Subject: Jib crane for single work stations

Hello,

We sell lifting gear to machine shops and small assembly plants. Our customers want a free standing jib crane for one work station, so that one person can lift castings and fixtures without waiting for the overhead crane. We expect to sell about 800 a year.

Loads go up to 200 kg, on the customer's own hoist of up to 25 kg. Each crane is proof loaded on site at 125 % of its rating. The hoist's top hook is 22 mm thick and hangs on a 20 mm pin. It must reach from 850 mm or less to at least 2,100 mm from the mast's centre, all the way round without a stop. The pin should be at least 1,900 mm above the floor. Ducts hang at 2,900 mm, and building columns stand 2,900 mm from the mast's centre.

The worker moves everything by hand, with no more than 50 N. A load that is let go must stay where it is. A hand sliding round the mast must not be drawn in by anything that turns, and a knock from below must not lift the boom off.

Our footings have six 1 inch anchors on a 660 mm circle and are good for 10 kN m. The base must stay inside a 1,000 mm circle. The installers' stacker takes 400 kg, which is the limit for the whole crane. Some sites bring a 12 mm air hose up from the floor, and it should reach the top inside the crane. The shops are indoors, with grinding dust.

You would build it in your own fabrication shop. You have four welders for this line, and nothing longer than a metre can be machined once it is welded. We need a works cost of about €1,100.

Regards,
Purchasing

## Design

**What the load does to the crane**

1. **Rating.** I rate the crane at 227 kg (500 lb), the step above 200 kg. The design load is 1.4 × 227 × 9.81 = 3,120 N. That covers the proof load with a 25 kg hoist: (1.25 × 227 + 25) × 9.81 = 3,030 N.

2. **Worst case.** The hook stands at its outer stop, 2,380 mm from the axis. The moment is 3.12 × 2.38 = 7.4 kN m, and the boom and trolley add about 0.7, so 8.1 kN m reaches the footing.

**Turning all the way round without a large bearing**

3. **Pivot on top, rollers below.** A slewing ring would carry 8.1 kN m, but it is dear and needs a flat seat machined on a long weldment, which the shop can't do. Instead the boom hangs on one small taper bearing at the mast's top, and a drop frame leans on the pipe through two rollers about 840 mm lower. The couple is 8.1 / 0.84 = 9.6 kN at each level. Half that depth would double the push.

4. **Rollers.** They stand 21° either side of the boom's plane, so each takes 9.6 / (2 cos 21°) = 5.1 kN. A 50.8 × 31.75 mm cam follower presses on the pipe with about 520 MPa (Hertz, line contact). Mild steel keeps its shape up to about four times its shear yield, 540 MPa. That leaves 4 %, and only if the roller bears over its full width; a tilted one presses harder at one edge, so the cyclic load test below has to include slewing under load, and show that the pipe isn't rolled out. A 44.5 × 25.4 mm follower would give about 615 MPa and roll the pipe out.

5. **Pivot.** Bearing 32006 (30 × 55 × 17) sits cup above cone. The 9.6 kN sideways tries to lift the cup with about 3.4 kN, and the 3.8 kN of boom and load keeps it seated. Its pin is hollow, with a 14 mm bore for the 12 mm hose. A collar, held by a 10 mm cross pin beside that bore, leaves less than 1 mm of lift. A shaft seal keeps dust out from below.

**A mast that stays upright within 400 kg**

6. **Pipe.** 323.85 × 7.94 mm, 2,418 long, about 150 kg. Bending alone stresses it to only 13 MPa. A 219 mm pipe of the same wall would be strong enough in bending, but would tilt 3.3 times as far and help the load to roll. The wall is there for the rollers' local push. A 12.7 mm wall would add 86 kg and break the mass limit.

7. **Base.** A hexagon 762 mm across flats and 20 thick, with six 10 mm gussets running toward its corners. The anchors sit between them, with room for a spanner. Anchor tension is about 2 × 8.1 / (6 × 0.33) = 8 kN.

**A boom on which the load stays put**

8. **Enclosed track.** Rolling resistance is estimated at 25 N under 227 kg, so a slope above about 1.1 % lets the load run. A 100 mm I-beam would slope about that much at the hook. A deeper one would be stiff enough, but its treads would lie open to the dust. I choose a 63.5 mm square track of 4 mm strip with the wheels inside. Its flanges slope 2° toward a 13 mm slot and centre the trolley.

9. **Chord and posts.** The track alone would slope more than 3 %, so it hangs under a 76.2 mm square tube on three posts, 280 mm deep overall. Diagonals would be stiffer, but need mitres and more weld, and there are only four welders. Upright posts need square saw cuts only.

10. **Drop frame.** Two uprights and three rungs. The inner upright has a 7.94 mm wall, because the roller bracket covers only part of its open foot. The chord, the posts and the rest of the frame have 4.8 mm.

11. **Levelling.** The rollers' studs sit in bushes with 2.5 mm of throw. Turning them moves the tip from about 5 mm below level to 11.5 above, which takes up the pipe's tolerance and part of the loaded sag. The same throw would leave fixed guards 2 to 7 mm off the pipe. So each guard has a slot for its bush, with 6 mm of travel, and is set 2 mm off after levelling. Its floor is screwed on after that, since a fixed one couldn't pass the roller.

**Hanging and stopping the hoist**

12. **Trolley.** Two 5 mm plates pass the slot back to back, then spread to 26 mm for the 22 mm hook. Four nylon-tyred wheels on sealed ball bearings carry 780 N each. The plates end 1.4 mm under the track's roof, so the trolley can't kick up.

13. **End stops.** A rubber bumper on an M10 through bolt at each end. The hook runs from 752 to 2,380 mm.

**Making 800 a year**

- Mast pipe, chord, uprights, rungs, posts, stop spacers: sawn from stock, square ends. The chord's bearing seats are bored before welding.
- Base: plasma cut, anchor holes drilled. Top plate, gussets, roller bracket, guard floors: laser cut; loaded holes drilled or reamed.
- Trolley plates, cam guards: laser cut and bent. The trolley's holes are finished after its plates are welded; it is only 172 mm long.
- Track: punched and roll formed from coil, hence one thickness and rounded corners.
- Pivot pin, housing, collar, retaining pin, axles, bushes: turned. The pin's bearing seat is ground.
- Tyres: injection moulded round their bearings. Bumpers: compression moulded.
- Bought: bearings, seal, cam followers, grease nipple, shim, O-rings, circlips, clevis pin, fasteners, self-adhesive sponge rubber pads cut to shape.

**Order of assembly**

1. Weld the pin into the top plate, then the mast in a fixture that centres the pin on the pipe's outside. Paint with the pin masked.
2. Weld the boom in a fixture that sets the bracket's holes from the chord's bores. Paint with the seats masked.
3. Fit cup, greased cone and seal to the housing, press it into the chord, then screw in the nipple.
4. Weld, finish and paint the trolley; press in the axles; fit wheels, circlips and clevis pin.
5. Anchor, plumb and grout the mast.
6. Fit followers, bushes and guards; lower the boom; add shim, collar, cross pin and O-rings; level, set the guards 2 mm off the pipe and tighten the followers' nuts; screw on the guards' floors; stick on the pads.
7. Slide in inner bumper, trolley and outer bumper from the tip; bolt the bumpers. Proof load.

**Check against the brief**

- Load and proof load: to be tested. The highest stress is estimated at 218 MPa, at the inner upright's foot, against a yield of 355.
- Reach: met, 752 to 2,380 mm, with endless rotation.
- Hook pin: met, 2,169 mm up, before grout.
- Ducts and columns: met, 2,570 mm high (about 2,595 on grout) and 2,580 mm radius.
- Hook: met, 20 mm pin, 26 mm gap.
- Hand force: to be tested; 25 N estimated along the track.
- Load stays put: not met, and along the track still to be tested. Slewing has no brake, so it depends on a plumb mast. It needs a sprung friction pad against the pipe, which the model doesn't have. The drag has to be worked out: enough to hold the load on a mast as far out of plumb as installers may leave it, yet within 50 N at the inner stop. That allows 50 × 0.752 = 38 N m, the bearings' and rollers' own friction included.
- Hands: to be tested. Guards cover the rollers' nips. Levelling puts the bushes' centres 25.4 − 2.5 = 22.9 to 25.4 + 2.5 = 27.9 mm off the pipe; the slots' 6 mm takes up those 5, so each guard can always be set 2 mm off. A floor closes each roller from below, with 2.4 mm between them.
- Lift-off: met, under 1 mm of play.
- Footing: met, 8.1 kN m, six 32 mm holes on 660 mm.
- Base: met, 880 mm over corners.
- Mass: met, 338 kg.
- Hose: met, 14 mm clear. To turn without end it needs a swivel on top, which the crane doesn't include.
- Dust: to be tested; wheels and rollers have sealed bearings and the treads are enclosed, but above the pivot bearing only grease and the shim keep dust out.
- Cost: not costed. Stock tube, square cuts and the small pivot bearing serve it, but the sum against €1,100 has to be done before release.
- Welders: not shown that four are enough. The welding hours per crane, times 800, must be set against their year.

Weak spots: the drop frame hangs at head height, down to 1,608 mm, within about 515 mm of the axis. Bare steel there could injure a head, so 12 mm of sponge rubber covers the uprights up to 2 m and the roller bracket's edge, and hangs 23 mm below the outer upright's foot. The rollers' guards and their floors stay hard, and so do the studs and nuts, which stand up to 31 mm above the bracket; all are within 52 mm of the pipe. They can still hurt a head, and need soft covers that are yet to be designed. The rollers wear a track in the mast's paint. The fatigue life of the frame's welds is unproven. It has to be worked out for the expected lifts, then proved by a cyclic load test.

**What comes next**

1. Work out the friction pad's drag, and add the pad and the soft covers to the model that follows.
2. Hold its release until that pad and the soft covers are in, cost and welding hours are shown to fit the brief, and every test named above is passed, the proof load included.

design.py (build123d, millimetres) builds the pieces and their assembly, and ends with product, the parts list, where each made piece names the folder of its shop programs. Its other words: bodies: what moves as one, the first standing still; joins: how the copies of a body hold; joints: a tree, each at 0 in the pose drawn; flexible: thin and springy; stops: copies that meet at the end of a range; couples: gears, screws, belts and cables; order: each copy with the way it comes from, and how far; show: about six seconds of the product at work; stands: false if it is held, hung or bolted down; mounted: what a wall, door or bench holds; set: formed after fitting; planet: wheels on a carrier; carries: the load of its use; yearly: how many are made in a year; spec: the ratings, loads, sizes and flows of such a product.

FILE: design.py
"""Free standing work station jib crane, 227 kg at a span of 2580 mm."""
import math

from build123d import *


RATED_KG = 227
DESIGN_LOAD = round(1.4 * 9.81 * RATED_KG, -1)  # with hoist and impact

# Mast
BASE_AF, BASE_T = 762, 20
ANCHOR_D, ANCHOR_CIRCLE = 32, 660  # for 1 in anchors
CONDUIT_D = 100  # opening for a floor feed, which goes on through the pivot pin
MAST_D, MAST_L = 12.75 * IN, 2418
MAST_WALL = 5 / 16 * IN  # for the push of the rollers
GUSSETS, GUSSET_W, GUSSET_H = 6, 262, 446
GUSSET_T = 10
GUSSET_TIP, GUSSET_SNIPE = 4, 8  # blunt tips, and room for the pipe's weld
TOP_D, TOP_T = 314, 15  # leaves a ledge of 5 on the pipe for the fillet
MAST_TOP = BASE_T + MAST_L + TOP_T

# Boom
CHORD, TUBE = 76.2, 63.5  # 3 in and 2 1/2 in square tube
TUBE_WALL, TUBE_R = 4.8, 9.6
INNER_WALL, INNER_R = 5 / 16 * IN, 5 / 8 * IN  # the inner upright's open foot passes the rollers' push to the lowest rung
VENT_D = 5  # in each tube that welding closes
HEAD_GAP = 8
CHORD_TAIL, CHORD_TIP, SPAN = 102, 2277, 2580
INNER_X, INNER_L = 230, 792
OUTER_X, OUTER_L = 470, 798
POST_L, POST_PITCH, END_POST_X = 140, 584, 2240
MID_RUNG_DROP = 275
CHORD_UNDER = MAST_TOP + HEAD_GAP
FRAME_FOOT = CHORD_UNDER - INNER_L
TRACK_Z = CHORD_UNDER - POST_L - TUBE / 2
RUNG_X = INNER_X + CHORD / 2
RUNG_L = OUTER_X - TUBE / 2 - RUNG_X
RUNG_ZS = (TRACK_Z, TRACK_Z - MID_RUNG_DROP, FRAME_FOOT + TUBE / 2)
POST_XS = (OUTER_X + POST_PITCH, OUTER_X + 2 * POST_PITCH, END_POST_X)

# Enclosed track
TRACK_T, TRACK_R, SLOT, SLOPE = 4, 6, 13, 2  # wall, inner radius, slot, fall of the flanges
TRACK_X = OUTER_X + TUBE / 2
TRACK_L = SPAN - TRACK_X
TRACK_MID = (TUBE - TRACK_T) / 2  # from the axis to the middle of a wall
FALL = math.tan(math.radians(SLOPE))
STOP_ROOT, STOP_BACK, STOP_HOLE = 100, 50, 11  # an end stop on an M10 through bolt at each end; the inner one keeps the hook 250 off the frame
BUMPER_NOSE, BUMPER_W, BUMPER_H, BUMPER_WALL = 64, 54, 42, 11  # narrower than its spacer, to slide the length of the track
SPACER_D, SPACER_WALL, SPACER_L = 16, 2.5, 55  # slides into the track; the bolt then draws both walls onto it
STOP_XS = (TRACK_X + STOP_ROOT, SPAN - STOP_BACK)
STOP_BOLT_D, STOP_BOLT_L, STOP_WASHER_T, LOCK_WASHER_T = 10, 80, 2, 2.2

# Top pivot
PIVOT_D, CUP_D, PIVOT_BEARING_W, CUP_W = 30, 55, 17, 13  # ISO 355 bearing 32006
CONE_PLAY, CUP_GRIP = 0.015, 0.03
SHOULDER_D, SHOULDER_H = 42, 16
SEAL_D, SEAL_W, LEAD_D, LEAD_L = 56, 7, 39, 4  # shaft seal 42 x 56 x 7, and the shoulder's lead-in for its lip
SPIGOT_HOLE, SPIGOT_L = 36, 25
PIVOT_BORE = 14  # clear way for the hoist's lead or hose, up to the site's collector or swivel
PLAY = 0.2  # of slip fits, taken off the shaft
FLANGE_D, FLANGE_T, HOUSING_PROUD = 74, 3, 2  # the chord stands on the housing's flange
LOWER_HOLE, UPPER_HOLE, HOUSING_GRIP = 66, 48, 0.06  # the housing is pressed into the chord's floor and roof
LAND_L, BODY_D, BODY_L = 10, 65, 48  # steps of the housing's outside
MOUTH_L, RECESS_D, RECESS_L, THROAT_D = 13, 48, 15, 32  # steps of its bore; the recess holds the grease
NIPPLE_D, NIPPLE_L, NIPPLE_UP = 6, 5.5, 36  # M6, reached through the chord's open tail
SHIM_T, LIFT_PLAY = 1, 0.5
COLLAR_D, COLLAR_H, COLLAR_EDGE = 58, 29, 3
CROSS_HOLE, CROSS_UP, CROSS_X = 10.2, 12, -15  # the retaining pin lies half in the collar and half in the pivot pin's flank, clear of the bore
RETAINER_D, RETAINER_L = 10, 70
ORING_BORE, ORING_CORD, ORING_AT, ORING_GROOVE = 8, 2.5, 30, 3
EDGE = 1  # chamfer of turned ends
HOUSING_Z = CHORD_UNDER - FLANGE_T
HOUSING_L = FLANGE_T + CHORD + HOUSING_PROUD
SEAT_TOP = SHOULDER_H + PIVOT_BEARING_W
CUP_DEPTH = MAST_TOP + SEAT_TOP - HOUSING_Z
COLLAR_Z = HOUSING_Z + HOUSING_L + SHIM_T + LIFT_PLAY
CROSS_Z = COLLAR_Z + CROSS_UP
PIVOT_H = COLLAR_Z + COLLAR_H - MAST_TOP

# Lower rollers: cam followers CF-2-SB in eccentric bushes, which level the boom
ROLLER_D, ROLLER_W = 2 * IN, 1.25 * IN
ROLLER_ANGLE, ROLLER_GAP, STUD_FACE = 21, 0.8, 35.7
STUD_D, STUD_PITCH, STUD_L, STUD_THREAD, STUD_KEY = 7 / 8 * IN, IN / 14, 2 * IN, IN, 7 / 16 * IN
STUD_WASHER_T = IN / 4  # lifts the nut clear of the thread's end
ECCENTRIC, ECCENTRIC_SET = 2.5, 65  # throw, and angle from dead centre at which the boom is level; the tip can be set from -4.5 to +11.5
BUSH_HOLE, BUSH_PLAY, BUSH_BORE, BUSH_L, BUSH_FLANGE_D, BUSH_FLANGE_T = 30, 0.06, 22.2, 16, 42, 3  # pressed on the stud
BRACKET_T, BRACKET_FRONT, BRACKET_BACK = 15, 150, 245
BRACKET_KNEE, BRACKET_W, BRACKET_BACK_W, BRACKET_R, MAST_GAP = 185, 200, 100, 6, 3
GUARD_T, GUARD_R, GUARD_HOLE = 2, 2, 30.5  # a bent strip with a leg before each nip of roller and mast
GUARD_SPAN, GUARD_W, GUARD_H, GUARD_FRONT, GUARD_CORNER = 62, 32, 40, 34, 3
GUARD_GAP, GUARD_EYE, GUARD_SLOT = 2, 54, (-2, 4)  # the slot takes up the bushes' throw, to set the guard close to the mast after levelling
FLOOR_L, FLOOR_HOLE, FLOOR_HOLES = 92, 5.5, [(-15, -40), (-15, 40)]  # a floor under each roller, screwed to the guard's feet
FLOOR_SCREW_D, FLOOR_SCREW_L, FLOOR_NUT_H = 5, 10, 5

# Soft pads at head height
PAD_T, PAD_TOP, PAD_L, PAD_X = 12, 2000, 360, 205  # round the drop frame, open toward the mast
PAD_NOTCH_X, PAD_NOTCH_H = 260, 40  # clears the roller bracket
RIM_X, RIM_H, RIM_DROP = 157, 42, 43  # round the bracket's edge
ROLLER_ORBIT = (MAST_D + ROLLER_D) / 2
ROLLER_PLACES = [Rot(0, 0, side * ROLLER_ANGLE) * Pos(ROLLER_ORBIT, 0) * Rot(0, 0, side * ECCENTRIC_SET) for side in (-1, 1)]
FOLLOWER_HOLES = [(place * Pos(-ECCENTRIC, 0)).position for place in ROLLER_PLACES]

# Trolley; its heights count from the axles
TROLLEY_X, TROLLEY_L = 2185, 172
PLATE_T, PLATE_TOP, PLATE_R = 5, 30, 8
JOGGLE, JOGGLE_ANGLE, JOGGLE_R = 13, 30, 5  # spreads the cheeks for the hook, and keeps it between the wheels
WHEELBASE, WHEEL_D, TYRE_W, TYRE_R, TYRE_LIP_D = 110, 50, 17, 1, 39
AXLE_D, WHEEL_BEARING_D, WHEEL_BEARING_W, WHEEL_BEARING_R = 15, 42, 13, 1  # ball bearing 6302, sealed on both sides
AXLE_HOLE, AXLE_GRIP, AXLE_SHOULDER, AXLE_L = 22, 0.05, 8, 48  # pressed through both plates
AXLE_HEAD_D, AXLE_HEAD_T = 26, 2  # seats on the front plate
CLIP_GROOVE_D, CLIP_GROOVE_W = 14.3, 1.1  # DIN 471 for a shaft of 15
TYRE_GIVE = 0.03  # the tread flattens on the flange under load
TREAD_R = (WHEEL_D - TYRE_W * FALL) / 2
WHEEL_Y = AXLE_SHOULDER + WHEEL_BEARING_W / 2
CLIP_Y = AXLE_SHOULDER + WHEEL_BEARING_W
FLANGE_TOP = TRACK_Z - TRACK_MID + TRACK_T / 2 / math.cos(math.radians(SLOPE))
AXLE_Z = FLANGE_TOP - (TRACK_MID - WHEEL_Y + TYRE_W / 2) * FALL + WHEEL_D / 2 - TYRE_GIVE
UNDER = TRACK_Z - TUBE / 2 - AXLE_Z  # the track's underside
JOGGLE_Z, CHEEK_Z, HOOK_Z, NOSE_Z = UNDER - 8, UNDER - 50, UNDER - 88, UNDER - 110
NOSE_W = 40
CLEVIS_D, CLEVIS_L, CLEVIS_END, HOOK_HOLE = 20, 50, 8, 20.25  # ISO 2341 B 20 x 50
CHEEK_Y = JOGGLE + PLATE_T
TRAVEL = [x + way * (BUMPER_NOSE + TROLLEY_L / 2) - TROLLEY_X for x, way in zip(STOP_XS, (1, -1))]

# Split pin ISO 1234 5 x 32, opened
SPLIT_PIN_D = 4.5  # diameter over both legs
SPLIT_PIN_L = 32  # length from the eye's foot to the end of the short leg
SPLIT_PIN_C = 9  # width of the eye
SPLIT_PIN_B = 10  # height of the eye
SPLIT_PIN_A = 4  # the long leg beyond the short one
SPLIT_PIN_PIN = 20  # diameter of the pin or bolt that it goes through
SPLIT_PIN_OPEN = 60  # angle by which each leg is bent
SPLIT_PIN_SINK = 1.4  # until the eye seats in the hole's mouth

UP = (Align.CENTER, Align.CENTER, Align.MIN)
DOWN = (Align.CENTER, Align.CENTER, Align.MAX)


def square_tube(size, length, wall=TUBE_WALL, r=TUBE_R, vent=False):
    """Along z from 0; the vent is in the +y wall."""
    with BuildPart() as tube:
        with BuildSketch():
            RectangleRounded(size, size, r)
            RectangleRounded(size - 2 * wall, size - 2 * wall, r - wall, mode=Mode.SUBTRACT)
        extrude(amount=length)
        if vent:
            with Locations(Plane((0, size / 2, length / 2), z_dir=(0, 1, 0))):
                Hole(VENT_D / 2, 2 * wall)
    return tube.part


def ring(bore, outside, height):
    with BuildPart() as part:
        Cylinder(outside / 2, height, align=UP)
        Hole(bore / 2)
    return part.part


def hexagon(across_flats, height):
    """A bolt's head or a nut's body, with its corners turned off."""
    with BuildPart() as part:
        Cylinder(0.58 * across_flats, height, align=UP)
        chamfer(part.edges().filter_by(GeomType.CIRCLE), 0.07 * across_flats)
        with BuildSketch():
            RegularPolygon(across_flats / 2, 6, major_radius=False)
        extrude(amount=height, mode=Mode.INTERSECT)
    return part.part


def make_base_plate():
    with BuildPart() as plate:
        with BuildSketch():
            RegularPolygon(BASE_AF / 2, GUSSETS, major_radius=False)
        extrude(amount=BASE_T)
        Hole(CONDUIT_D / 2)
        with PolarLocations(ANCHOR_CIRCLE / 2, GUSSETS, start_angle=180 / GUSSETS):
            Hole(ANCHOR_D / 2)
    return plate.part


def make_mast_pipe():
    return ring(MAST_D - 2 * MAST_WALL, MAST_D, MAST_L)


def make_gusset():
    with BuildPart() as gusset:
        with BuildSketch():
            Polygon((GUSSET_SNIPE, 0), (GUSSET_W, 0), (GUSSET_W, GUSSET_TIP), (GUSSET_TIP, GUSSET_H), (0, GUSSET_H), (0, GUSSET_SNIPE), align=None)
        extrude(amount=GUSSET_T)
    return gusset.part


def make_top_plate():
    with BuildPart() as plate:
        Cylinder(TOP_D / 2, TOP_T, align=UP)
        with Locations((0, 0, TOP_T)):
            CounterSinkHole(SPIGOT_HOLE / 2, (SPIGOT_HOLE + EDGE) / 2, counter_sink_angle=90)
    return plate.part


def make_pivot_pin():
    with BuildPart() as pin:
        Cylinder((SPIGOT_HOLE - PLAY) / 2, SPIGOT_L, align=DOWN)
        Cylinder(SHOULDER_D / 2, SHOULDER_H - LEAD_L, align=UP)
        with Locations((0, 0, SHOULDER_H)):
            Cone(SHOULDER_D / 2, LEAD_D / 2, LEAD_L, align=DOWN)
        Cylinder((PIVOT_D - CONE_PLAY) / 2, SEAT_TOP, align=UP)
        Cylinder((PIVOT_D - PLAY) / 2, PIVOT_H, align=UP)
        Hole(PIVOT_BORE / 2)
        ends = pin.edges().filter_by(GeomType.CIRCLE).group_by(Axis.Z)
        chamfer(ends[0] + ends[-1], EDGE)
        with Locations(Location((CROSS_X, 0, CROSS_Z - MAST_TOP), (90, 0, 0))):
            Hole(CROSS_HOLE / 2)
    return pin.part


def make_bearing_housing():
    with BuildPart() as housing:
        Cylinder(FLANGE_D / 2, FLANGE_T, align=UP)
        for diameter, height in ((LOWER_HOLE + HOUSING_GRIP, LAND_L), (BODY_D, BODY_L), (UPPER_HOLE + HOUSING_GRIP, HOUSING_L)):
            Cylinder(diameter / 2, height, align=UP)
            chamfer(housing.faces().sort_by(Axis.Z)[-1].edges(), EDGE / 2)
        Hole(THROAT_D / 2)
        for diameter, depth in ((RECESS_D, CUP_DEPTH + RECESS_L), (CUP_D - CUP_GRIP, CUP_DEPTH), (SEAL_D, MOUTH_L)):
            Cylinder(diameter / 2, depth, align=UP, mode=Mode.SUBTRACT)
        chamfer(housing.faces().sort_by(Axis.Z)[0].inner_wires()[0].edges(), EDGE / 2)
        with Locations(Location((0, 0, NIPPLE_UP), (0, -90, 0))):
            Cylinder(NIPPLE_D / 2, BODY_D, align=UP, mode=Mode.SUBTRACT)
    return housing.part


def make_collar():
    with BuildPart() as collar:
        Cylinder(COLLAR_D / 2, COLLAR_H, align=UP)
        chamfer(collar.faces().sort_by(Axis.Z)[0].edges(), EDGE)
        fillet(collar.faces().sort_by(Axis.Z)[-1].edges(), COLLAR_EDGE)
        Hole(PIVOT_D / 2)
        with Locations(Location((CROSS_X, 0, CROSS_UP), (90, 0, 0))):
            Hole(CROSS_HOLE / 2)
    return collar.part


def make_retaining_pin():
    with BuildPart() as pin:
        Cylinder(RETAINER_D / 2, RETAINER_L)
        chamfer(pin.edges().filter_by(GeomType.CIRCLE), EDGE)
        with BuildSketch(Plane.XZ):
            with Locations((ORING_BORE / 2, ORING_AT), (ORING_BORE / 2, -ORING_AT)):
                Rectangle(ORING_CORD, ORING_GROOVE, align=(Align.MIN, Align.CENTER))
        revolve(axis=Axis.Z, mode=Mode.SUBTRACT)
    return pin.part


def make_top_chord():
    with BuildPart() as chord:
        with Locations(Location((-CHORD_TAIL, 0, 0), (0, 90, 0))):
            add(square_tube(CHORD, CHORD_TAIL + CHORD_TIP))
        Hole(UPPER_HOLE / 2)
        Cylinder(LOWER_HOLE / 2, CHORD / 2, align=DOWN, mode=Mode.SUBTRACT)
    return chord.part


def make_inner_upright():
    return square_tube(CHORD, INNER_L, INNER_WALL, INNER_R)


def make_outer_upright():
    return square_tube(TUBE, OUTER_L)


def make_rung():
    return square_tube(TUBE, RUNG_L, vent=True)


def make_post():
    return square_tube(TUBE, POST_L, vent=True)


def make_track():
    m, lip = TRACK_MID, -TRACK_MID - (TRACK_MID - SLOT / 2) * FALL
    with BuildPart() as track:
        with BuildSketch(Plane.YZ):
            with BuildLine():
                FilletPolyline((-SLOT / 2, lip), (-m, -m), (-m, m), (m, m), (m, -m), (SLOT / 2, lip), radius=TRACK_R + TRACK_T / 2)
            trace(line_width=TRACK_T)
        extrude(amount=TRACK_L)
        with Locations(*[Location((x - TRACK_X, 0, 0), (90, 0, 0)) for x in STOP_XS]):
            Hole(STOP_HOLE / 2)
    return track.part


def make_roller_bracket():
    side = [(BRACKET_FRONT, BRACKET_W / 2), (BRACKET_KNEE, BRACKET_W / 2), (BRACKET_BACK, BRACKET_BACK_W / 2)]
    with BuildPart() as bracket:
        with BuildSketch() as outline:
            Polygon(*[(x, -y) for x, y in side], *reversed(side), align=None)
            Circle(MAST_D / 2 + MAST_GAP, mode=Mode.SUBTRACT)
            fillet(outline.vertices(), BRACKET_R)
        extrude(amount=BRACKET_T)
        with Locations(*FOLLOWER_HOLES):
            Hole(BUSH_HOLE / 2)
    return bracket.part


def make_eccentric_bush():
    with BuildPart() as bush:
        Cylinder(BUSH_FLANGE_D / 2, BUSH_FLANGE_T, align=UP)
        Cylinder((BUSH_HOLE - BUSH_PLAY) / 2, BUSH_FLANGE_T + BUSH_L, align=UP)
        chamfer(bush.faces().sort_by(Axis.Z)[-1].edges(), EDGE / 2)
        with Locations((ECCENTRIC, 0)):
            Hole(BUSH_BORE / 2)
    return bush.part


def guard_outline(length):
    """The strip from above, with its eye round the bush; the mast lies toward -x."""
    with BuildSketch() as outline:
        with Locations((GUARD_W / 2 - GUARD_FRONT, 0)):
            RectangleRounded(GUARD_W, length, GUARD_CORNER)
        Circle(GUARD_EYE / 2)
        with Locations((-FOLLOWER_HOLES[0].length, 0)):
            Circle(MAST_D / 2 + GUARD_GAP, mode=Mode.SUBTRACT)
    return outline.sketch


def make_cam_guard():
    y, z, foot = GUARD_SPAN / 2, -GUARD_T / 2, GUARD_T / 2 - GUARD_H
    with BuildPart() as guard:
        with BuildSketch(Plane.YZ):
            with BuildLine():
                FilletPolyline((-GUARD_SPAN, foot), (-y, foot), (-y, z), (y, z), (y, foot), (GUARD_SPAN, foot), radius=GUARD_R + GUARD_T / 2)
            trace(line_width=GUARD_T)
        extrude(amount=GUARD_FRONT, both=True)
        with BuildSketch():
            add(guard_outline(FLOOR_L))
        extrude(amount=-GUARD_H, mode=Mode.INTERSECT)
        with BuildSketch():
            SlotCenterPoint((sum(GUARD_SLOT) / 2, 0), (GUARD_SLOT[1], 0), GUARD_HOLE)
        extrude(amount=-GUARD_H, mode=Mode.SUBTRACT)
        with Locations(*FLOOR_HOLES):
            Hole(FLOOR_HOLE / 2)
    return guard.part


def make_guard_floor():
    """Its top on z = 0."""
    with BuildPart() as plate:
        with BuildSketch():
            add(guard_outline(FLOOR_L))
        extrude(amount=-GUARD_T)
        with Locations(*FLOOR_HOLES):
            Hole(FLOOR_HOLE / 2)
    return plate.part


def trolley_outline(stretch=0):
    """The plate seen from the side; in the flat, the cheek lies lower by stretch."""
    side = [(NOSE_W / 2, NOSE_Z - stretch), (TROLLEY_L / 2, CHEEK_Z - stretch), (TROLLEY_L / 2, PLATE_TOP)]
    with BuildSketch() as outline:
        Polygon(*side, *[(-x, z) for x, z in reversed(side)], align=None)
        fillet(outline.vertices(), PLATE_R)
    return outline.sketch


def make_trolley_plate():
    y, run = -PLATE_T / 2, JOGGLE / math.tan(math.radians(JOGGLE_ANGLE))
    with BuildPart() as plate:
        with BuildSketch(Plane.YZ):
            with BuildLine():
                FilletPolyline((y, PLATE_TOP), (y, JOGGLE_Z), (y - JOGGLE, JOGGLE_Z - run), (y - JOGGLE, NOSE_Z), radius=JOGGLE_R + PLATE_T / 2)
            trace(line_width=PLATE_T)
        extrude(amount=TROLLEY_L, both=True)
        with BuildSketch(Plane.XZ):
            add(trolley_outline())
        extrude(amount=CHEEK_Y, mode=Mode.INTERSECT)
        with Locations(Plane.XZ):
            with GridLocations(WHEELBASE, 0, 2, 1):
                Hole(AXLE_HOLE / 2)
            with Locations((0, HOOK_Z)):
                Hole(HOOK_HOLE / 2)
    return plate.part


def make_axle():
    with BuildPart() as axle:
        Cylinder((AXLE_HOLE + AXLE_GRIP) / 2, 2 * AXLE_SHOULDER)
        chamfer(axle.edges().filter_by(GeomType.CIRCLE), EDGE / 2)
        with Locations((0, 0, PLATE_T)):
            Cylinder(AXLE_HEAD_D / 2, AXLE_HEAD_T, align=UP)
        Cylinder(AXLE_D / 2, AXLE_L)
        ends = axle.edges().filter_by(GeomType.CIRCLE).sort_by(Axis.Z)
        chamfer([ends[0], ends[-1]], EDGE / 2)
        with BuildSketch(Plane.XZ):
            with Locations(*[(CLIP_GROOVE_D / 2, side * (CLIP_Y + CLIP_GROOVE_W / 2)) for side in (-1, 1)]):
                Rectangle(EDGE, CLIP_GROOVE_W, align=(Align.MIN, Align.CENTER))
        revolve(axis=Axis.Z, mode=Mode.SUBTRACT)
    return axle.part


def wheel_bearing(bore=0):
    """The outside of the bearing, solid or bored."""
    with BuildPart() as bearing:
        Cylinder(WHEEL_BEARING_D / 2, WHEEL_BEARING_W, align=UP)
        fillet(bearing.edges().filter_by(GeomType.CIRCLE), WHEEL_BEARING_R)
        if bore:
            Hole(bore / 2)
    return bearing.part


def make_tyre():
    """Moulded round the bearing's outer ring; the tread narrows toward +z, the track's wall."""
    with BuildPart() as tyre:
        Cone(WHEEL_D / 2, WHEEL_D / 2 - TYRE_W * FALL, TYRE_W)
        fillet(tyre.edges().filter_by(GeomType.CIRCLE), TYRE_R)
        for side in (0, 180):
            with Locations(Rot(side, 0, 0)):
                Cone(TYRE_LIP_D / 2, TYRE_LIP_D / 2 + TYRE_W / 2 * FALL, TYRE_W / 2, align=UP, mode=Mode.SUBTRACT)
        with Locations((0, 0, -WHEEL_BEARING_W / 2)):
            add(wheel_bearing(), mode=Mode.SUBTRACT)
    return tyre.part


def make_bumper():
    """The bolt lies along z; the cored nose points to -x."""
    nose = BUMPER_H / 2 - BUMPER_NOSE
    core = BUMPER_H - 2 * BUMPER_WALL
    with BuildPart() as bumper:
        with BuildSketch():
            SlotCenterPoint((nose / 2, 0), (0, 0), BUMPER_H)
            Circle(SPACER_D / 2, mode=Mode.SUBTRACT)
            SlotCenterPoint(((nose - BUMPER_H / 2 - SPACER_D / 2) / 2, 0), (nose, 0), core, mode=Mode.SUBTRACT)
        extrude(amount=BUMPER_W / 2, both=True)
    return bumper.part


def make_stop_spacer():
    return ring(SPACER_D - 2 * SPACER_WALL, SPACER_D, SPACER_L)


# Bought parts

def make_bearing_cup():
    """32006, its back on z = 0."""
    with BuildPart() as cup:
        Cylinder(CUP_D / 2, CUP_W, align=UP)
        fillet(cup.faces().sort_by(Axis.Z)[0].edges(), 1)
        Cone(22.1, 25.8, CUP_W, align=UP, mode=Mode.SUBTRACT)
    return cup.part


def make_bearing_cone():
    """32006; rollers and cage are drawn as their envelope"""
    bore = PIVOT_D / 2
    with BuildPart() as cone:
        with BuildSketch(Plane.XZ):
            Polygon((bore, 0), (18.5, 0), (18.5, 2), (22.63, 2), (25.76, CUP_W), (22.5, 14), (22.5, PIVOT_BEARING_W), (bore, PIVOT_BEARING_W), align=None)
        revolve(axis=Axis.Z)
        fillet(cone.edges().filter_by(GeomType.CIRCLE).group_by(Axis.Z)[-1].sort_by(SortBy.RADIUS)[0], 1)
    return cone.part


def make_pivot_seal():
    """Its back on z = 0; the lip points to +z."""
    bore, outside = SHOULDER_D / 2, SEAL_D / 2
    case = [(outside, 0), (outside, SEAL_W), (outside - 2, SEAL_W), (outside - 2, 2)]
    lip = [(bore + 2.5, 2), (bore + 2.5, 6.5), (bore + 1.5, 6.5), (bore, 5), (bore + 1.5, 2), (bore + 1.5, 0)]
    with BuildPart() as seal:
        with BuildSketch(Plane.XZ):
            Polygon(*case, *lip, align=None)
        revolve(axis=Axis.Z)
    return seal.part


def make_grease_nipple():
    with BuildPart() as nipple:
        Cylinder(NIPPLE_D / 2, NIPPLE_L, align=DOWN)
        chamfer(nipple.edges().group_by(Axis.Z)[0], 0.6)
        with BuildSketch():
            RegularPolygon(3.5, 6, major_radius=False, rotation=30)
        extrude(amount=3)
        with BuildSketch(Plane.XZ):
            Polygon((0, 3), (3, 3), (2.45, 4.4), (2.45, 5.8), (3.25, 6.8), (3.25, 7.9), (1.6, 10.5), (0, 10.5), align=None)
        revolve(axis=Axis.Z)
        with Locations((0, 0, 10.5)):
            Cylinder(1, 1, mode=Mode.SUBTRACT)
            with Locations((0, 0, -0.9)):
                Sphere(0.9)  # the ball that closes it
        with Locations((0, 0, -NIPPLE_L)):
            Cylinder(1.25, NIPPLE_L + 3, align=UP, mode=Mode.SUBTRACT)
    return nipple.part


def make_follower_stud():
    """Its face bears on z = 0."""
    head = ROLLER_W + ROLLER_GAP
    with BuildPart() as stud:
        Cylinder(STUD_FACE / 2, head, align=DOWN)
        Cylinder(STUD_D / 2, STUD_L, align=UP)
        chamfer(stud.faces().sort_by(Axis.Z)[-1].edges(), EDGE)
        with BuildSketch(Plane.XY.offset(-head)):
            RegularPolygon(STUD_KEY / 2, 6, major_radius=False)  # for the key that levels the boom
        extrude(amount=8, mode=Mode.SUBTRACT)
    return stud.part


def make_follower_nut():
    with BuildPart() as part:
        add(hexagon(1.25 * IN, 11))
        Cylinder(14.5, 16.3, align=UP)
        fillet(part.faces().sort_by(Axis.Z)[-1].edges(), 2)
        Hole(STUD_D / 2)
    return part.part


def make_follower_roller():
    return ring(STUD_FACE + 0.1, ROLLER_D, ROLLER_W)


def make_frame_pad():
    x, y = OUTER_X + (TUBE + PAD_T) / 2, (CHORD + PAD_T) / 2
    with BuildPart() as pad:
        with BuildSketch():
            with BuildLine():
                FilletPolyline((PAD_X, -y), (x, -y), (x, y), (PAD_X, y), radius=PAD_T)
            trace(line_width=PAD_T)
        extrude(amount=PAD_L)
        with Locations((PAD_X, 0, 0)):
            Box(2 * (PAD_NOTCH_X - PAD_X), 2 * CHORD, 2 * PAD_NOTCH_H, mode=Mode.SUBTRACT)
    return pad.part


def make_bracket_pad():
    """Follows the bracket's edge, half its own thickness outside."""
    half = PAD_T / 2
    turn = math.atan2(BRACKET_W - BRACKET_BACK_W, 2 * (BRACKET_BACK - BRACKET_KNEE))
    side = [(RIM_X, BRACKET_W / 2 + half),
            (BRACKET_KNEE + half * math.tan(turn / 2), BRACKET_W / 2 + half),
            (BRACKET_BACK + half, BRACKET_BACK_W / 2 + half * math.tan(math.pi / 4 - turn / 2))]
    with BuildPart() as pad:
        with BuildSketch():
            with BuildLine():
                FilletPolyline(*[(x, -y) for x, y in side], *reversed(side), radius=BRACKET_R + half)
            trace(line_width=PAD_T)
        extrude(amount=RIM_H)
    return pad.part


def bolt(thread, length, across_flats, height):
    with BuildPart() as part:
        Cylinder(thread / 2, length, align=DOWN)
        chamfer(part.faces().sort_by(Axis.Z)[0].edges(), 0.6)
        add(hexagon(across_flats, height))
    return part.part


def nut(thread, across_flats, height):
    with BuildPart() as part:
        add(hexagon(across_flats, height))
        Hole(thread / 2)
    return part.part


def spring_washer(bore, outside, height):
    """Drawn pressed flat."""
    with BuildPart() as washer:
        add(ring(bore, outside, height))
        with Locations(Location((outside / 2, 0, height / 2), (30, 0, 0))):
            Box(outside / 2, 0.6, 4 * height, mode=Mode.SUBTRACT)
    return washer.part


def make_o_ring():
    with BuildPart() as o_ring:
        Torus((ORING_BORE + ORING_CORD) / 2, ORING_CORD / 2)
    return o_ring.part


def make_circlip():
    with BuildPart() as clip:
        with BuildSketch():
            with Locations((0, 0.4)):
                Circle(8.9)
            with Locations((-3.35, -8.2), (3.35, -8.2)):
                RectangleRounded(3.4, 3.8, 1)
                Circle(0.85, mode=Mode.SUBTRACT)
            Circle(CLIP_GROOVE_D / 2, mode=Mode.SUBTRACT)
            Rectangle(3.3, AXLE_D, align=(Align.CENTER, Align.MAX), mode=Mode.SUBTRACT)
        extrude(amount=1)
    return clip.part


def make_clevis_pin():
    with BuildPart() as pin:
        Cylinder(CLEVIS_D / 2, CLEVIS_L, align=DOWN)
        Cylinder(15, 5, align=UP)
        ends = pin.edges().filter_by(GeomType.CIRCLE).sort_by(Axis.Z)
        chamfer([ends[0], ends[-1]], 2)
        with Locations(Location((0, 0, CLEVIS_END - CLEVIS_L), (90, 0, 0))):
            Hole(2.5)
    return pin.part


def make_split_pin():
    gap = 0.01 * SPLIT_PIN_D  # half the play between the legs
    r = (SPLIT_PIN_C - SPLIT_PIN_D) / 2 + gap  # inside of the eye
    h = SPLIT_PIN_B - SPLIT_PIN_C / 2  # its centre
    r_foot = (h * h + gap * gap - r * r) / (2 * (r - gap))
    x, z = (r_foot + gap) * r / (r_foot + r), r_foot * h / (r_foot + r)
    with BuildPart() as pin:
        for side, length in ((1, SPLIT_PIN_L + SPLIT_PIN_A), (-1, SPLIT_PIN_L)):
            with BuildSketch() as section:  # half-round wire, the flat inside
                Circle(SPLIT_PIN_D / 2)
                with Locations((side * (gap - SPLIT_PIN_D), 0)):
                    Rectangle(2 * SPLIT_PIN_D, 2 * SPLIT_PIN_D, mode=Mode.SUBTRACT)
            bend, turn = SPLIT_PIN_D, math.radians(SPLIT_PIN_OPEN)
            x_bent, z_bent = side * (gap + bend - bend * math.cos(turn)), -SPLIT_PIN_PIN - bend * math.sin(turn)
            tail = length - SPLIT_PIN_PIN - bend * turn
            with BuildLine(Plane.XZ) as leg:
                Line((side * gap, 0), (side * gap, -SPLIT_PIN_PIN))
                TangentArc((side * gap, -SPLIT_PIN_PIN), (x_bent, z_bent), tangent=(0, -1))
                Line((x_bent, z_bent), (x_bent + side * tail * math.sin(turn), z_bent - tail * math.cos(turn)))
            sweep(section.sketch, path=leg.line)
        with BuildLine(Plane.XZ) as eye_line:
            foot = TangentArc((-gap, 0), (-x, z), tangent=(0, 1))
            eye = TangentArc((-x, z), (x, z), tangent=foot % 1)
            TangentArc((x, z), (gap, 0), tangent=eye % 1)
        sweep(section.sketch, path=eye_line.line)
    return pin.part


BLUE = "#4a4ed8 paint"
TROLLEY = Pos(TROLLEY_X, 0, AXLE_Z)
TO_FRONT, TO_BACK = Rot(90, 0, 0), Rot(-90, 0, 0)  # turn +z to -y and to +y
GUSSET_PLACES = PolarLocations(MAST_D / 2, GUSSETS).locations
AXLES = [TROLLEY * Pos(end * WHEELBASE / 2, 0, 0) for end in (-1, 1)]
HUBS = [axle * side for axle in AXLES for side in (TO_FRONT, TO_BACK)]
FOLLOWERS = [Pos(0, 0, FRAME_FOOT - BRACKET_T - GUARD_T - BUSH_FLANGE_T) * place for place in ROLLER_PLACES]
GUARDS = [Location((at.X, at.Y, FRAME_FOOT - BRACKET_T), (0, 0, math.degrees(math.atan2(at.Y, at.X)))) for at in FOLLOWER_HOLES]
FLOOR_SCREWS = [place * Pos(x, y, -GUARD_H - GUARD_T) for place in GUARDS for x, y in FLOOR_HOLES]
CROSS = Pos(CROSS_X, 0, CROSS_Z) * TO_BACK
STOPS = [Location((x, 0, TRACK_Z), (0, turn, 0)) for x, turn in zip(STOP_XS, (180, 0))]

if __name__ == "__main__":
    gusset, rung, post, plate = make_gusset(), make_rung(), make_post(), make_trolley_plate()
    axle, tyre, circlip, o_ring = make_axle(), make_tyre(), make_circlip(), make_o_ring()
    stud, roller, bush, guard = make_follower_stud(), make_follower_roller(), make_eccentric_bush(), make_cam_guard()
    stud_washer, stud_nut = ring(23, 1.75 * IN, STUD_WASHER_T), make_follower_nut()
    guard_floor, floor_screw, floor_nut = make_guard_floor(), bolt(FLOOR_SCREW_D, FLOOR_SCREW_L, 8, 3.5), nut(FLOOR_SCREW_D, 8, FLOOR_NUT_H)
    bumper, spacer, stop_bolt = make_bumper(), make_stop_spacer(), bolt(STOP_BOLT_D, STOP_BOLT_L, 16, 6.4)
    stop_washer, lock_washer, stop_nut = ring(10.5, 20, STOP_WASHER_T), spring_washer(11.1, 18.1, LOCK_WASHER_T), nut(STOP_BOLT_D, 16, 8.4)
    inner_ring, outer_ring = ring(AXLE_D, 23.6, WHEEL_BEARING_W), wheel_bearing(24.2)
    pivot_bearing = Location((0, 0, MAST_TOP + SEAT_TOP), (180, 0, 0))
    hook = TROLLEY * Pos(0, 0, HOOK_Z)
    assembly = Compound(children=[
        make_base_plate(),  # Base plate-1
        Pos(0, 0, BASE_T) * make_mast_pipe(),  # Mast pipe-1
        *[place * Pos(0, GUSSET_T / 2, BASE_T) * TO_FRONT * gusset for place in GUSSET_PLACES],  # Gusset
        Pos(0, 0, MAST_TOP - TOP_T) * make_top_plate(),  # Top plate-1
        Pos(0, 0, MAST_TOP) * make_pivot_pin(),  # Pivot pin-1
        pivot_bearing * make_bearing_cone(),  # Bearing cone-1
        pivot_bearing * make_bearing_cup(),  # Bearing cup-1
        Pos(0, 0, HOUSING_Z + HOUSING_L) * ring(PIVOT_D + 0.06, 42, SHIM_T),  # Shim-1
        Pos(0, 0, COLLAR_Z) * make_collar(),  # Collar-1
        CROSS * make_retaining_pin(),  # Retaining pin-1
        *[CROSS * Pos(0, 0, end * ORING_AT) * o_ring for end in (-1, 1)],  # O-ring
        Pos(0, 0, CHORD_UNDER + CHORD / 2) * make_top_chord(),  # Top chord-1
        Pos(0, 0, HOUSING_Z) * make_bearing_housing(),  # Bearing housing-1
        Location((0, 0, HOUSING_Z + SEAL_W), (180, 0, 0)) * make_pivot_seal(),  # Pivot seal-1
        Location((-BODY_D / 2, 0, HOUSING_Z + NIPPLE_UP), (0, -90, 0)) * make_grease_nipple(),  # Grease nipple-1
        Pos(INNER_X, 0, FRAME_FOOT) * make_inner_upright(),  # Inner upright-1
        Pos(OUTER_X, 0, CHORD_UNDER - OUTER_L) * make_outer_upright(),  # Outer upright-1
        *[Pos(RUNG_X, 0, z) * TO_BACK * Rot(0, 90, 0) * rung for z in RUNG_ZS],  # Rung
        *[Pos(x, 0, CHORD_UNDER - POST_L) * post for x in POST_XS],  # Post
        Pos(TRACK_X, 0, TRACK_Z) * make_track(),  # Track-1
        Pos(0, 0, FRAME_FOOT - BRACKET_T) * make_roller_bracket(),  # Roller bracket-1
        *[place * guard for place in GUARDS],  # Cam guard
        *[place * Pos(0, 0, -GUARD_H) * guard_floor for place in GUARDS],  # Guard floor
        *[place * Rot(180, 0, 0) * floor_screw for place in FLOOR_SCREWS],  # Floor screw
        *[place * Pos(0, 0, 2 * GUARD_T) * floor_nut for place in FLOOR_SCREWS],  # Floor nut
        Pos(0, 0, FRAME_FOOT - RIM_DROP) * make_bracket_pad(),  # Bracket pad-1
        Pos(0, 0, PAD_TOP - PAD_L) * make_frame_pad(),  # Frame pad-1
        *[place * stud for place in FOLLOWERS],  # Follower stud
        *[place * Pos(0, 0, -ROLLER_GAP - ROLLER_W) * roller for place in FOLLOWERS],  # Follower roller
        *[place * Pos(-ECCENTRIC, 0, 0) * bush for place in FOLLOWERS],  # Eccentric bush
        *[Pos(0, 0, FRAME_FOOT) * place * stud_washer for place in ROLLER_PLACES],  # Follower washer
        *[Pos(0, 0, FRAME_FOOT + STUD_WASHER_T) * place * stud_nut for place in ROLLER_PLACES],  # Follower nut
        *[TROLLEY * Rot(0, 0, turn) * plate for turn in (0, 180)],  # Trolley plate
        *[place * TO_FRONT * axle for place in AXLES],  # Axle
        *[hub * Pos(0, 0, AXLE_SHOULDER) * inner_ring for hub in HUBS],  # Wheel bearing inner ring
        *[hub * Pos(0, 0, AXLE_SHOULDER) * outer_ring for hub in HUBS],  # Wheel bearing outer ring
        *[hub * Pos(0, 0, WHEEL_Y) * tyre for hub in HUBS],  # Tyre
        *[hub * Pos(0, 0, CLIP_Y) * circlip for hub in HUBS],  # Circlip
        hook * TO_FRONT * Pos(0, 0, CHEEK_Y + PLAY) * make_clevis_pin(),  # Clevis pin-1
        hook * TO_BACK * Pos(0, 0, CHEEK_Y + PLAY) * ring(21, 37, 3),  # Clevis washer-1
        hook * Pos(0, CLEVIS_L - CLEVIS_END - CHEEK_Y - PLAY, CLEVIS_D / 2 - SPLIT_PIN_SINK) * make_split_pin(),  # Split pin-1
        *[stop * TO_FRONT * bumper for stop in STOPS],  # Bumper
        *[stop * TO_FRONT * Pos(0, 0, -SPACER_L / 2) * spacer for stop in STOPS],  # Stop spacer
        *[stop * TO_FRONT * Pos(0, 0, TUBE / 2) * stop_bolt for stop in STOPS],  # Stop bolt
        *[stop * TO_BACK * Pos(0, 0, TUBE / 2) * stop_washer for stop in STOPS],  # Stop washer
        *[stop * TO_BACK * Pos(0, 0, TUBE / 2 + STOP_WASHER_T) * lock_washer for stop in STOPS],  # Lock washer
        *[stop * TO_BACK * Pos(0, 0, TUBE / 2 + STOP_WASHER_T + LOCK_WASHER_T) * stop_nut for stop in STOPS],  # Stop nut
    ])


def copies(name, count):
    return [f"{name}-{n}" for n in range(1, count + 1)]


def made(folder, material, finish=BLUE):
    return {"folder": folder, "material": material, "finish": finish}


def put(names, way, travel):
    return {"put": names, "from": way, "travel": travel}


S235, S355 = "mild steel S235", "structural steel S355"
ABOVE, BELOW, FRONT, BACK, TIP, TAIL = [0, 0, 1], [0, 0, -1], [0, -1, 0], [0, 1, 0], [1, 0, 0], [-1, 0, 0]
WHEEL_SIDES = {1: FRONT, 2: BACK, 3: FRONT, 4: BACK}
TAPER_BEARING = {"bought": "taper roller bearing 32006, 30 x 55 x 17", "material": "bearing steel 100Cr6", "finish": "ground steel"}
FOLLOWER = {"bought": "cam follower CF-2-SB, cylindrical roller 2 x 1 1/4 in, sealed, stud 7/8-14 with hex socket", "material": "bearing steel 100Cr6", "finish": "ground steel"}

product = {
    "name": "Free standing work station jib crane",
    "yearly": 800,
    "pieces": {
        "Base plate": made("base_plate", S235),
        "Mast pipe": made("mast_pipe", S235),
        "Gusset": made("gusset", S235),
        "Top plate": made("top_plate", S235),
        "Pivot pin": made("pivot_pin", S355, "steel"),
        "Bearing housing": made("bearing_housing", S355, "zinc steel"),
        "Collar": made("collar", "free-cutting steel 11SMnPb30", "zinc steel"),
        "Retaining pin": made("retaining_pin", "steel C45", "zinc steel"),
        "Top chord": made("top_chord", S355),
        "Inner upright": made("inner_upright", S355),
        "Outer upright": made("outer_upright", S355),
        "Rung": made("rung", S355),
        "Post": made("post", S355),
        "Track": made("track", S355),
        "Roller bracket": made("roller_bracket", S235),
        "Eccentric bush": made("eccentric_bush", "free-cutting steel 11SMnPb30", "zinc steel"),
        "Cam guard": made("cam_guard", S235, "zinc steel"),
        "Guard floor": made("guard_floor", S235, "zinc steel"),
        "Trolley plate": made("trolley_plate", S235),
        "Axle": made("axle", "steel C45", "zinc steel"),
        "Tyre": made("tyre", "PA6", "black plastic"),
        "Bumper": made("bumper", "rubber NR", "black rubber"),
        "Stop spacer": made("stop_spacer", S235, "zinc steel"),
        "Bearing cone": {**TAPER_BEARING, "grams": 114},
        "Bearing cup": {**TAPER_BEARING, "grams": 56},
        # Its lip faces down: it keeps dust out, and lets old grease pass
        "Pivot seal": {"bought": "rotary shaft seal 42 x 56 x 7, type A, nbr", "material": "rubber", "finish": "black rubber", "grams": 15},
        "Grease nipple": {"bought": "grease nipple M6, DIN 71412 A, straight", "material": "zinc steel", "finish": "zinc steel", "grams": 3.1,
                          "threads": [{"male": True, "d": NIPPLE_D, "pitch": 1, "from": [0, 0, -NIPPLE_L], "to": [0, 0, 0]}]},
        "Shim": {"bought": "shim ring 30 x 42 x 1, steel, DIN 988", "material": "steel strip, cold rolled", "finish": "steel", "grams": 5},
        "O-ring": {"bought": "ORING 8x2.5"},  # keeps the retaining pin in, and seals nothing
        "Follower stud": {**FOLLOWER, "grams": 370, "threads": [{"male": True, "d": STUD_D, "pitch": STUD_PITCH, "from": [0, 0, STUD_L], "to": [0, 0, STUD_L - STUD_THREAD]}]},
        "Follower roller": {**FOLLOWER, "grams": 240},
        "Follower washer": {"bought": "hardened thick washer for 7/8 in, 1 3/4 x 1/4 in", "material": "steel", "finish": "blackened steel", "grams": 56},
        "Follower nut": {"bought": "thin nylon-insert lock nut 7/8-14 UNF, zinc-plated", "material": "steel", "finish": "zinc steel", "grams": 50,
                         "threads": [{"male": False, "d": STUD_D, "pitch": STUD_PITCH, "from": [0, 0, 0], "to": [0, 0, 16.3]}]},
        "Wheel bearing inner ring": {"bought": "BEARING 6302"},
        "Wheel bearing outer ring": {"bought": "BEARING 6302"},
        "Circlip": {"bought": "shaft circlip DIN 471 15 x 1, groove 14.3 x 1.1", "material": "spring steel", "finish": "blackened spring steel", "grams": 0.7, "flexible": True},
        "Clevis pin": {"bought": "clevis pin ISO2341 B 20 x 50, 5 mm cross hole, zinc-plated", "material": "free-cutting steel", "finish": "zinc steel", "grams": 148},
        "Clevis washer": {"bought": "ISO7089 M20"},
        "Floor screw": {"bought": "ISO4017 M5x10"},
        "Floor nut": {"bought": "nylon-insert lock nut M5, DIN 985, zinc-plated", "material": "steel", "finish": "zinc steel", "grams": 1.4,
                      "threads": [{"male": False, "d": FLOOR_SCREW_D, "pitch": 0.8, "from": [0, 0, 0], "to": [0, 0, FLOOR_NUT_H]}]},
        "Bracket pad": {"bought": "closed-cell sponge rubber strip, 12 mm, self-adhesive, cut to shape", "material": "rubber", "finish": "black rubber", "grams": 20},
        "Frame pad": {"bought": "closed-cell sponge rubber sheet, 12 mm, self-adhesive, cut to shape", "material": "rubber", "finish": "black rubber", "grams": 350},
        "Split pin": {"bought": "opened split pin ISO1234 5 x 32, in 20 mm pin, zinc-plated steel", "material": "mild steel", "finish": "zinc steel", "grams": 6, "set": True},
        "Stop bolt": {"bought": "ISO4017 M10x80", "finish": "blackened steel"},
        "Stop washer": {"bought": "ISO7089 M10", "finish": "blackened steel"},
        "Lock washer": {"bought": "spring lock washer M10, DIN 127 B, 10.2 x 18.1 x 2.2", "material": "spring steel", "finish": "blackened steel", "grams": 3},
        "Stop nut": {"bought": "ISO4032 M10", "finish": "blackened steel"},
    },
    # Shim, collar and retaining pin have play on the pivot pin, the clevis washer on its pin, and the bumpers swivel a few degrees
    "bodies": {
        "mast": ["Base plate-1"],
        "boom": ["Top chord-1", "Bearing housing-1", "Bearing cup-1", "Pivot seal-1", "Grease nipple-1", "Inner upright-1", "Outer upright-1",
                 *copies("Rung", 3), *copies("Post", 3), "Track-1", "Roller bracket-1",
                 *copies("Guard floor", 2), *copies("Floor screw", 4), *copies("Floor nut", 4), "Bracket pad-1", "Frame pad-1",
                 *[copy for name in ("Cam guard", "Eccentric bush", "Follower stud", "Follower washer", "Follower nut",
                                     "Bumper", "Stop spacer", "Stop bolt", "Stop washer", "Lock washer", "Stop nut") for copy in copies(name, 2)]],
        "trolley": [*copies("Trolley plate", 2), *copies("Axle", 2), *copies("Wheel bearing inner ring", 4), *copies("Circlip", 4)],
        "hook pin": ["Clevis pin-1", "Clevis washer-1", "Split pin-1"],
        **{f"roller {n}": [f"Follower roller-{n}"] for n in (1, 2)},
        **{f"wheel {n}": [f"Tyre-{n}", f"Wheel bearing outer ring-{n}"] for n in WHEEL_SIDES},
    },
    # MIG welds: fillets, and flare bevels on the tubes' corners; the trolley plates are welded at their ends and under the joggle.
    # Fixtures hold the pivot pin on the axis of the pipe's outside, and the bracket's holes at their distance from the chord's bores.
    # The pipe is resistance welded and sold with its outer bead trimmed flush; no bead or seam is drawn
    "joins": [
        ["Mast pipe-1", "Base plate-1", "weld"], ["Top plate-1", "Mast pipe-1", "weld"], ["Pivot pin-1", "Top plate-1", "weld"],
        *[[name, other, "weld"] for name in copies("Gusset", GUSSETS) for other in ("Mast pipe-1", "Base plate-1")],
        *[[name, "Top chord-1", "weld"] for name in ("Inner upright-1", "Outer upright-1", *copies("Post", 3))],
        *[[name, other, "weld"] for name in copies("Rung", 3) for other in ("Inner upright-1", "Outer upright-1")],
        *[[name, "Track-1", "weld"] for name in ("Outer upright-1", *copies("Post", 3))],
        ["Inner upright-1", "Roller bracket-1", "weld"], ["Trolley plate-1", "Trolley plate-2", "weld"],
        ["Bracket pad-1", "Roller bracket-1", "glue"], ["Frame pad-1", "Inner upright-1", "glue"],  # by their own adhesive
        *[[name, "Bearing housing-1", "press"] for name in ("Top chord-1", "Bearing cup-1", "Pivot seal-1")],
        *[[f"Eccentric bush-{n}", f"Follower stud-{n}", "press"] for n in (1, 2)],
        *[[name, other, "press"] for name in copies("Axle", 2) for other in copies("Trolley plate", 2)],
        *[[f"Tyre-{n}", f"Wheel bearing outer ring-{n}", "overmould"] for n in WHEEL_SIDES],
        ["Split pin-1", "Clevis pin-1", "stake"],  # nothing is peened: both legs are bent over after fitting
    ],
    # Each follower is turned with its nut slack until the tip stands span / 640 high; the load bends the chord back by about as much, square to the bearing.
    "joints": [
        {"name": "slew", "type": "hinge", "on": "mast", "moves": "boom", "at": [0, 0, MAST_TOP + SEAT_TOP], "axis": ABOVE},
        {"name": "travel", "type": "slide", "on": "boom", "moves": "trolley", "at": [TROLLEY_X, 0, AXLE_Z], "axis": TIP, "range": TRAVEL},
        {"name": "hook pin", "type": "hinge", "on": "trolley", "moves": "hook pin", "at": [TROLLEY_X, 0, AXLE_Z + HOOK_Z], "axis": BACK},
        *[{"name": f"roller {n}", "type": "hinge", "on": "boom", "moves": f"roller {n}", "at": list(place.position), "axis": ABOVE} for n, place in enumerate(FOLLOWERS, 1)],
        *[{"name": f"wheel {n}", "type": "hinge", "on": "trolley", "moves": f"wheel {n}", "at": list((hub * Pos(0, 0, WHEEL_Y)).position), "axis": BACK} for n, hub in enumerate(HUBS, 1)],
    ],
    "stops": [
        {"joint": "travel", "at": TRAVEL[0], "between": ["Trolley plate-1", "Bumper-1"]},
        {"joint": "travel", "at": TRAVEL[1], "between": ["Trolley plate-1", "Bumper-2"]},
    ],
    "couples": [
        *[{"follows": f"roller {n}", "drive": "slew", "ratio": MAST_D / ROLLER_D, "between": [f"Follower roller-{n}", "Mast pipe-1"], "friction": True, "planet": True} for n in (1, 2)],
        *[{"follows": f"wheel {n}", "drive": "travel", "ratio": math.degrees(1 / TREAD_R), "between": [f"Tyre-{n}", "Track-1"], "friction": True} for n in WHEEL_SIDES],
    ],
    "order": [
        {"group": "mast head", "steps": [{"put": ["Top plate-1"]}, put(["Pivot pin-1"], ABOVE, 40)]},
        {"group": "hub", "steps": [{"put": ["Bearing housing-1"]}, *[put([name], BELOW, 40) for name in ("Bearing cup-1", "Bearing cone-1", "Pivot seal-1")]]},
        *[{"group": f"follower {n}", "steps": [
            {"put": [f"Follower stud-{n}", f"Follower roller-{n}"]},
            put([f"Eccentric bush-{n}"], ABOVE, 60),
            put([f"Cam guard-{n}"], ABOVE, 90)]} for n in (1, 2)],
        {"group": "boom", "steps": [
            {"put": ["Top chord-1"]},
            put(["Inner upright-1"], BELOW, 50),
            put(copies("Rung", 3), TIP, 50),
            put(["Outer upright-1"], TIP, 50),
            put(copies("Post", 3), BELOW, 50),
            put(["Track-1"], BELOW, 50),
            put(["Roller bracket-1"], BELOW, 50),
            put(["@hub"], BELOW, 100),
            put(["Grease nipple-1"], TAIL, CHORD_TAIL),
            *[put([f"@follower {n}"], BELOW, 60) for n in (1, 2)],
            put(copies("Follower washer", 2), ABOVE, 40),
            put(copies("Follower nut", 2), ABOVE, 30)]},
        # Each tyre is moulded in place round its bearing, not pushed on
        *[{"group": f"wheel {n}", "steps": [{"put": [f"Wheel bearing inner ring-{n}", f"Wheel bearing outer ring-{n}"]}, put([f"Tyre-{n}"], side, 20)]} for n, side in WHEEL_SIDES.items()],
        {"group": "trolley", "steps": [
            {"put": ["Trolley plate-1"]},
            put(["Trolley plate-2"], BACK, 30),
            put(copies("Axle", 2), FRONT, 50),
            *[put([f"@wheel {n}"], side, 30) for n, side in WHEEL_SIDES.items()],
            *[put([f"Circlip-{n}"], side, 10) for n, side in WHEEL_SIDES.items()],
            put(["Clevis pin-1"], FRONT, 70),
            put(["Clevis washer-1"], BACK, 20),
            put(["Split pin-1"], ABOVE, 35)]},
        *[{"group": f"end stop {n}", "steps": [{"put": [f"Bumper-{n}"]}, put([f"Stop spacer-{n}"], FRONT, 60)]} for n in (1, 2)],
        {"put": ["Base plate-1"]},
        put(["Mast pipe-1"], ABOVE, 50),
        *[put([f"Gusset-{n}"], list(place.x_axis.direction), GUSSET_W + 50) for n, place in enumerate(GUSSET_PLACES, 1)],
        put(["@mast head"], ABOVE, 50),
        put(["@boom"], ABOVE, INNER_L + 200),
        put(["Shim-1"], ABOVE, 50),
        put(["Collar-1"], ABOVE, 50),
        put(["Retaining pin-1"], FRONT, 80),
        put(["O-ring-1"], FRONT, 15),
        put(["O-ring-2"], BACK, 15),
        # The boom is levelled and the guards are set before their floors go on
        put(copies("Guard floor", 2), BELOW, 40),
        put(copies("Floor screw", 4), BELOW, 30),
        put(copies("Floor nut", 4), ABOVE, 20),
        put(["Bracket pad-1"], TIP, 110),
        put(["Frame pad-1"], TIP, 320),
        put(["@end stop 1"], TIP, TRACK_L),
        put(["@trolley"], TIP, 520),
        put(["@end stop 2"], TIP, 130),
        put(copies("Stop bolt", 2), FRONT, 90),
        *[put(copies(name, 2), BACK, 25) for name in ("Stop washer", "Lock washer", "Stop nut")],
    ],
    "show": [
        {"move": {"travel": TRAVEL[0]}, "seconds": 1.5},
        {"move": {"slew": -120, "travel": TRAVEL[1]}, "seconds": 2},
        {"move": {"slew": -360, "travel": 0}, "seconds": 3},
    ],
    "carries": [{"on": ["Clevis pin-1"], "newtons": DESIGN_LOAD}],
    "stands": False,
    "mounted": ["Base plate-1"],  # anchors and grout are the site's
    "spec": {
        "size": [SPAN + BASE_AF / math.sqrt(3), BASE_AF, COLLAR_Z + COLLAR_H],
        "grams": 338000,
        "mates": [["Base plate-1", f"PCD {ANCHOR_CIRCLE}"], ["Clevis pin-1", f"hook pin {CLEVIS_D}"]],
        "work": [{"drive": "travel", "by": "hand", "out": "travel", "travel": TRAVEL[1] - TRAVEL[0], "newtons": 25}],  # rolling resistance at the rated load
        "loads": [{"on": "Clevis pin-1", "newtons": DESIGN_LOAD, "way": BELOW}],
    },
}
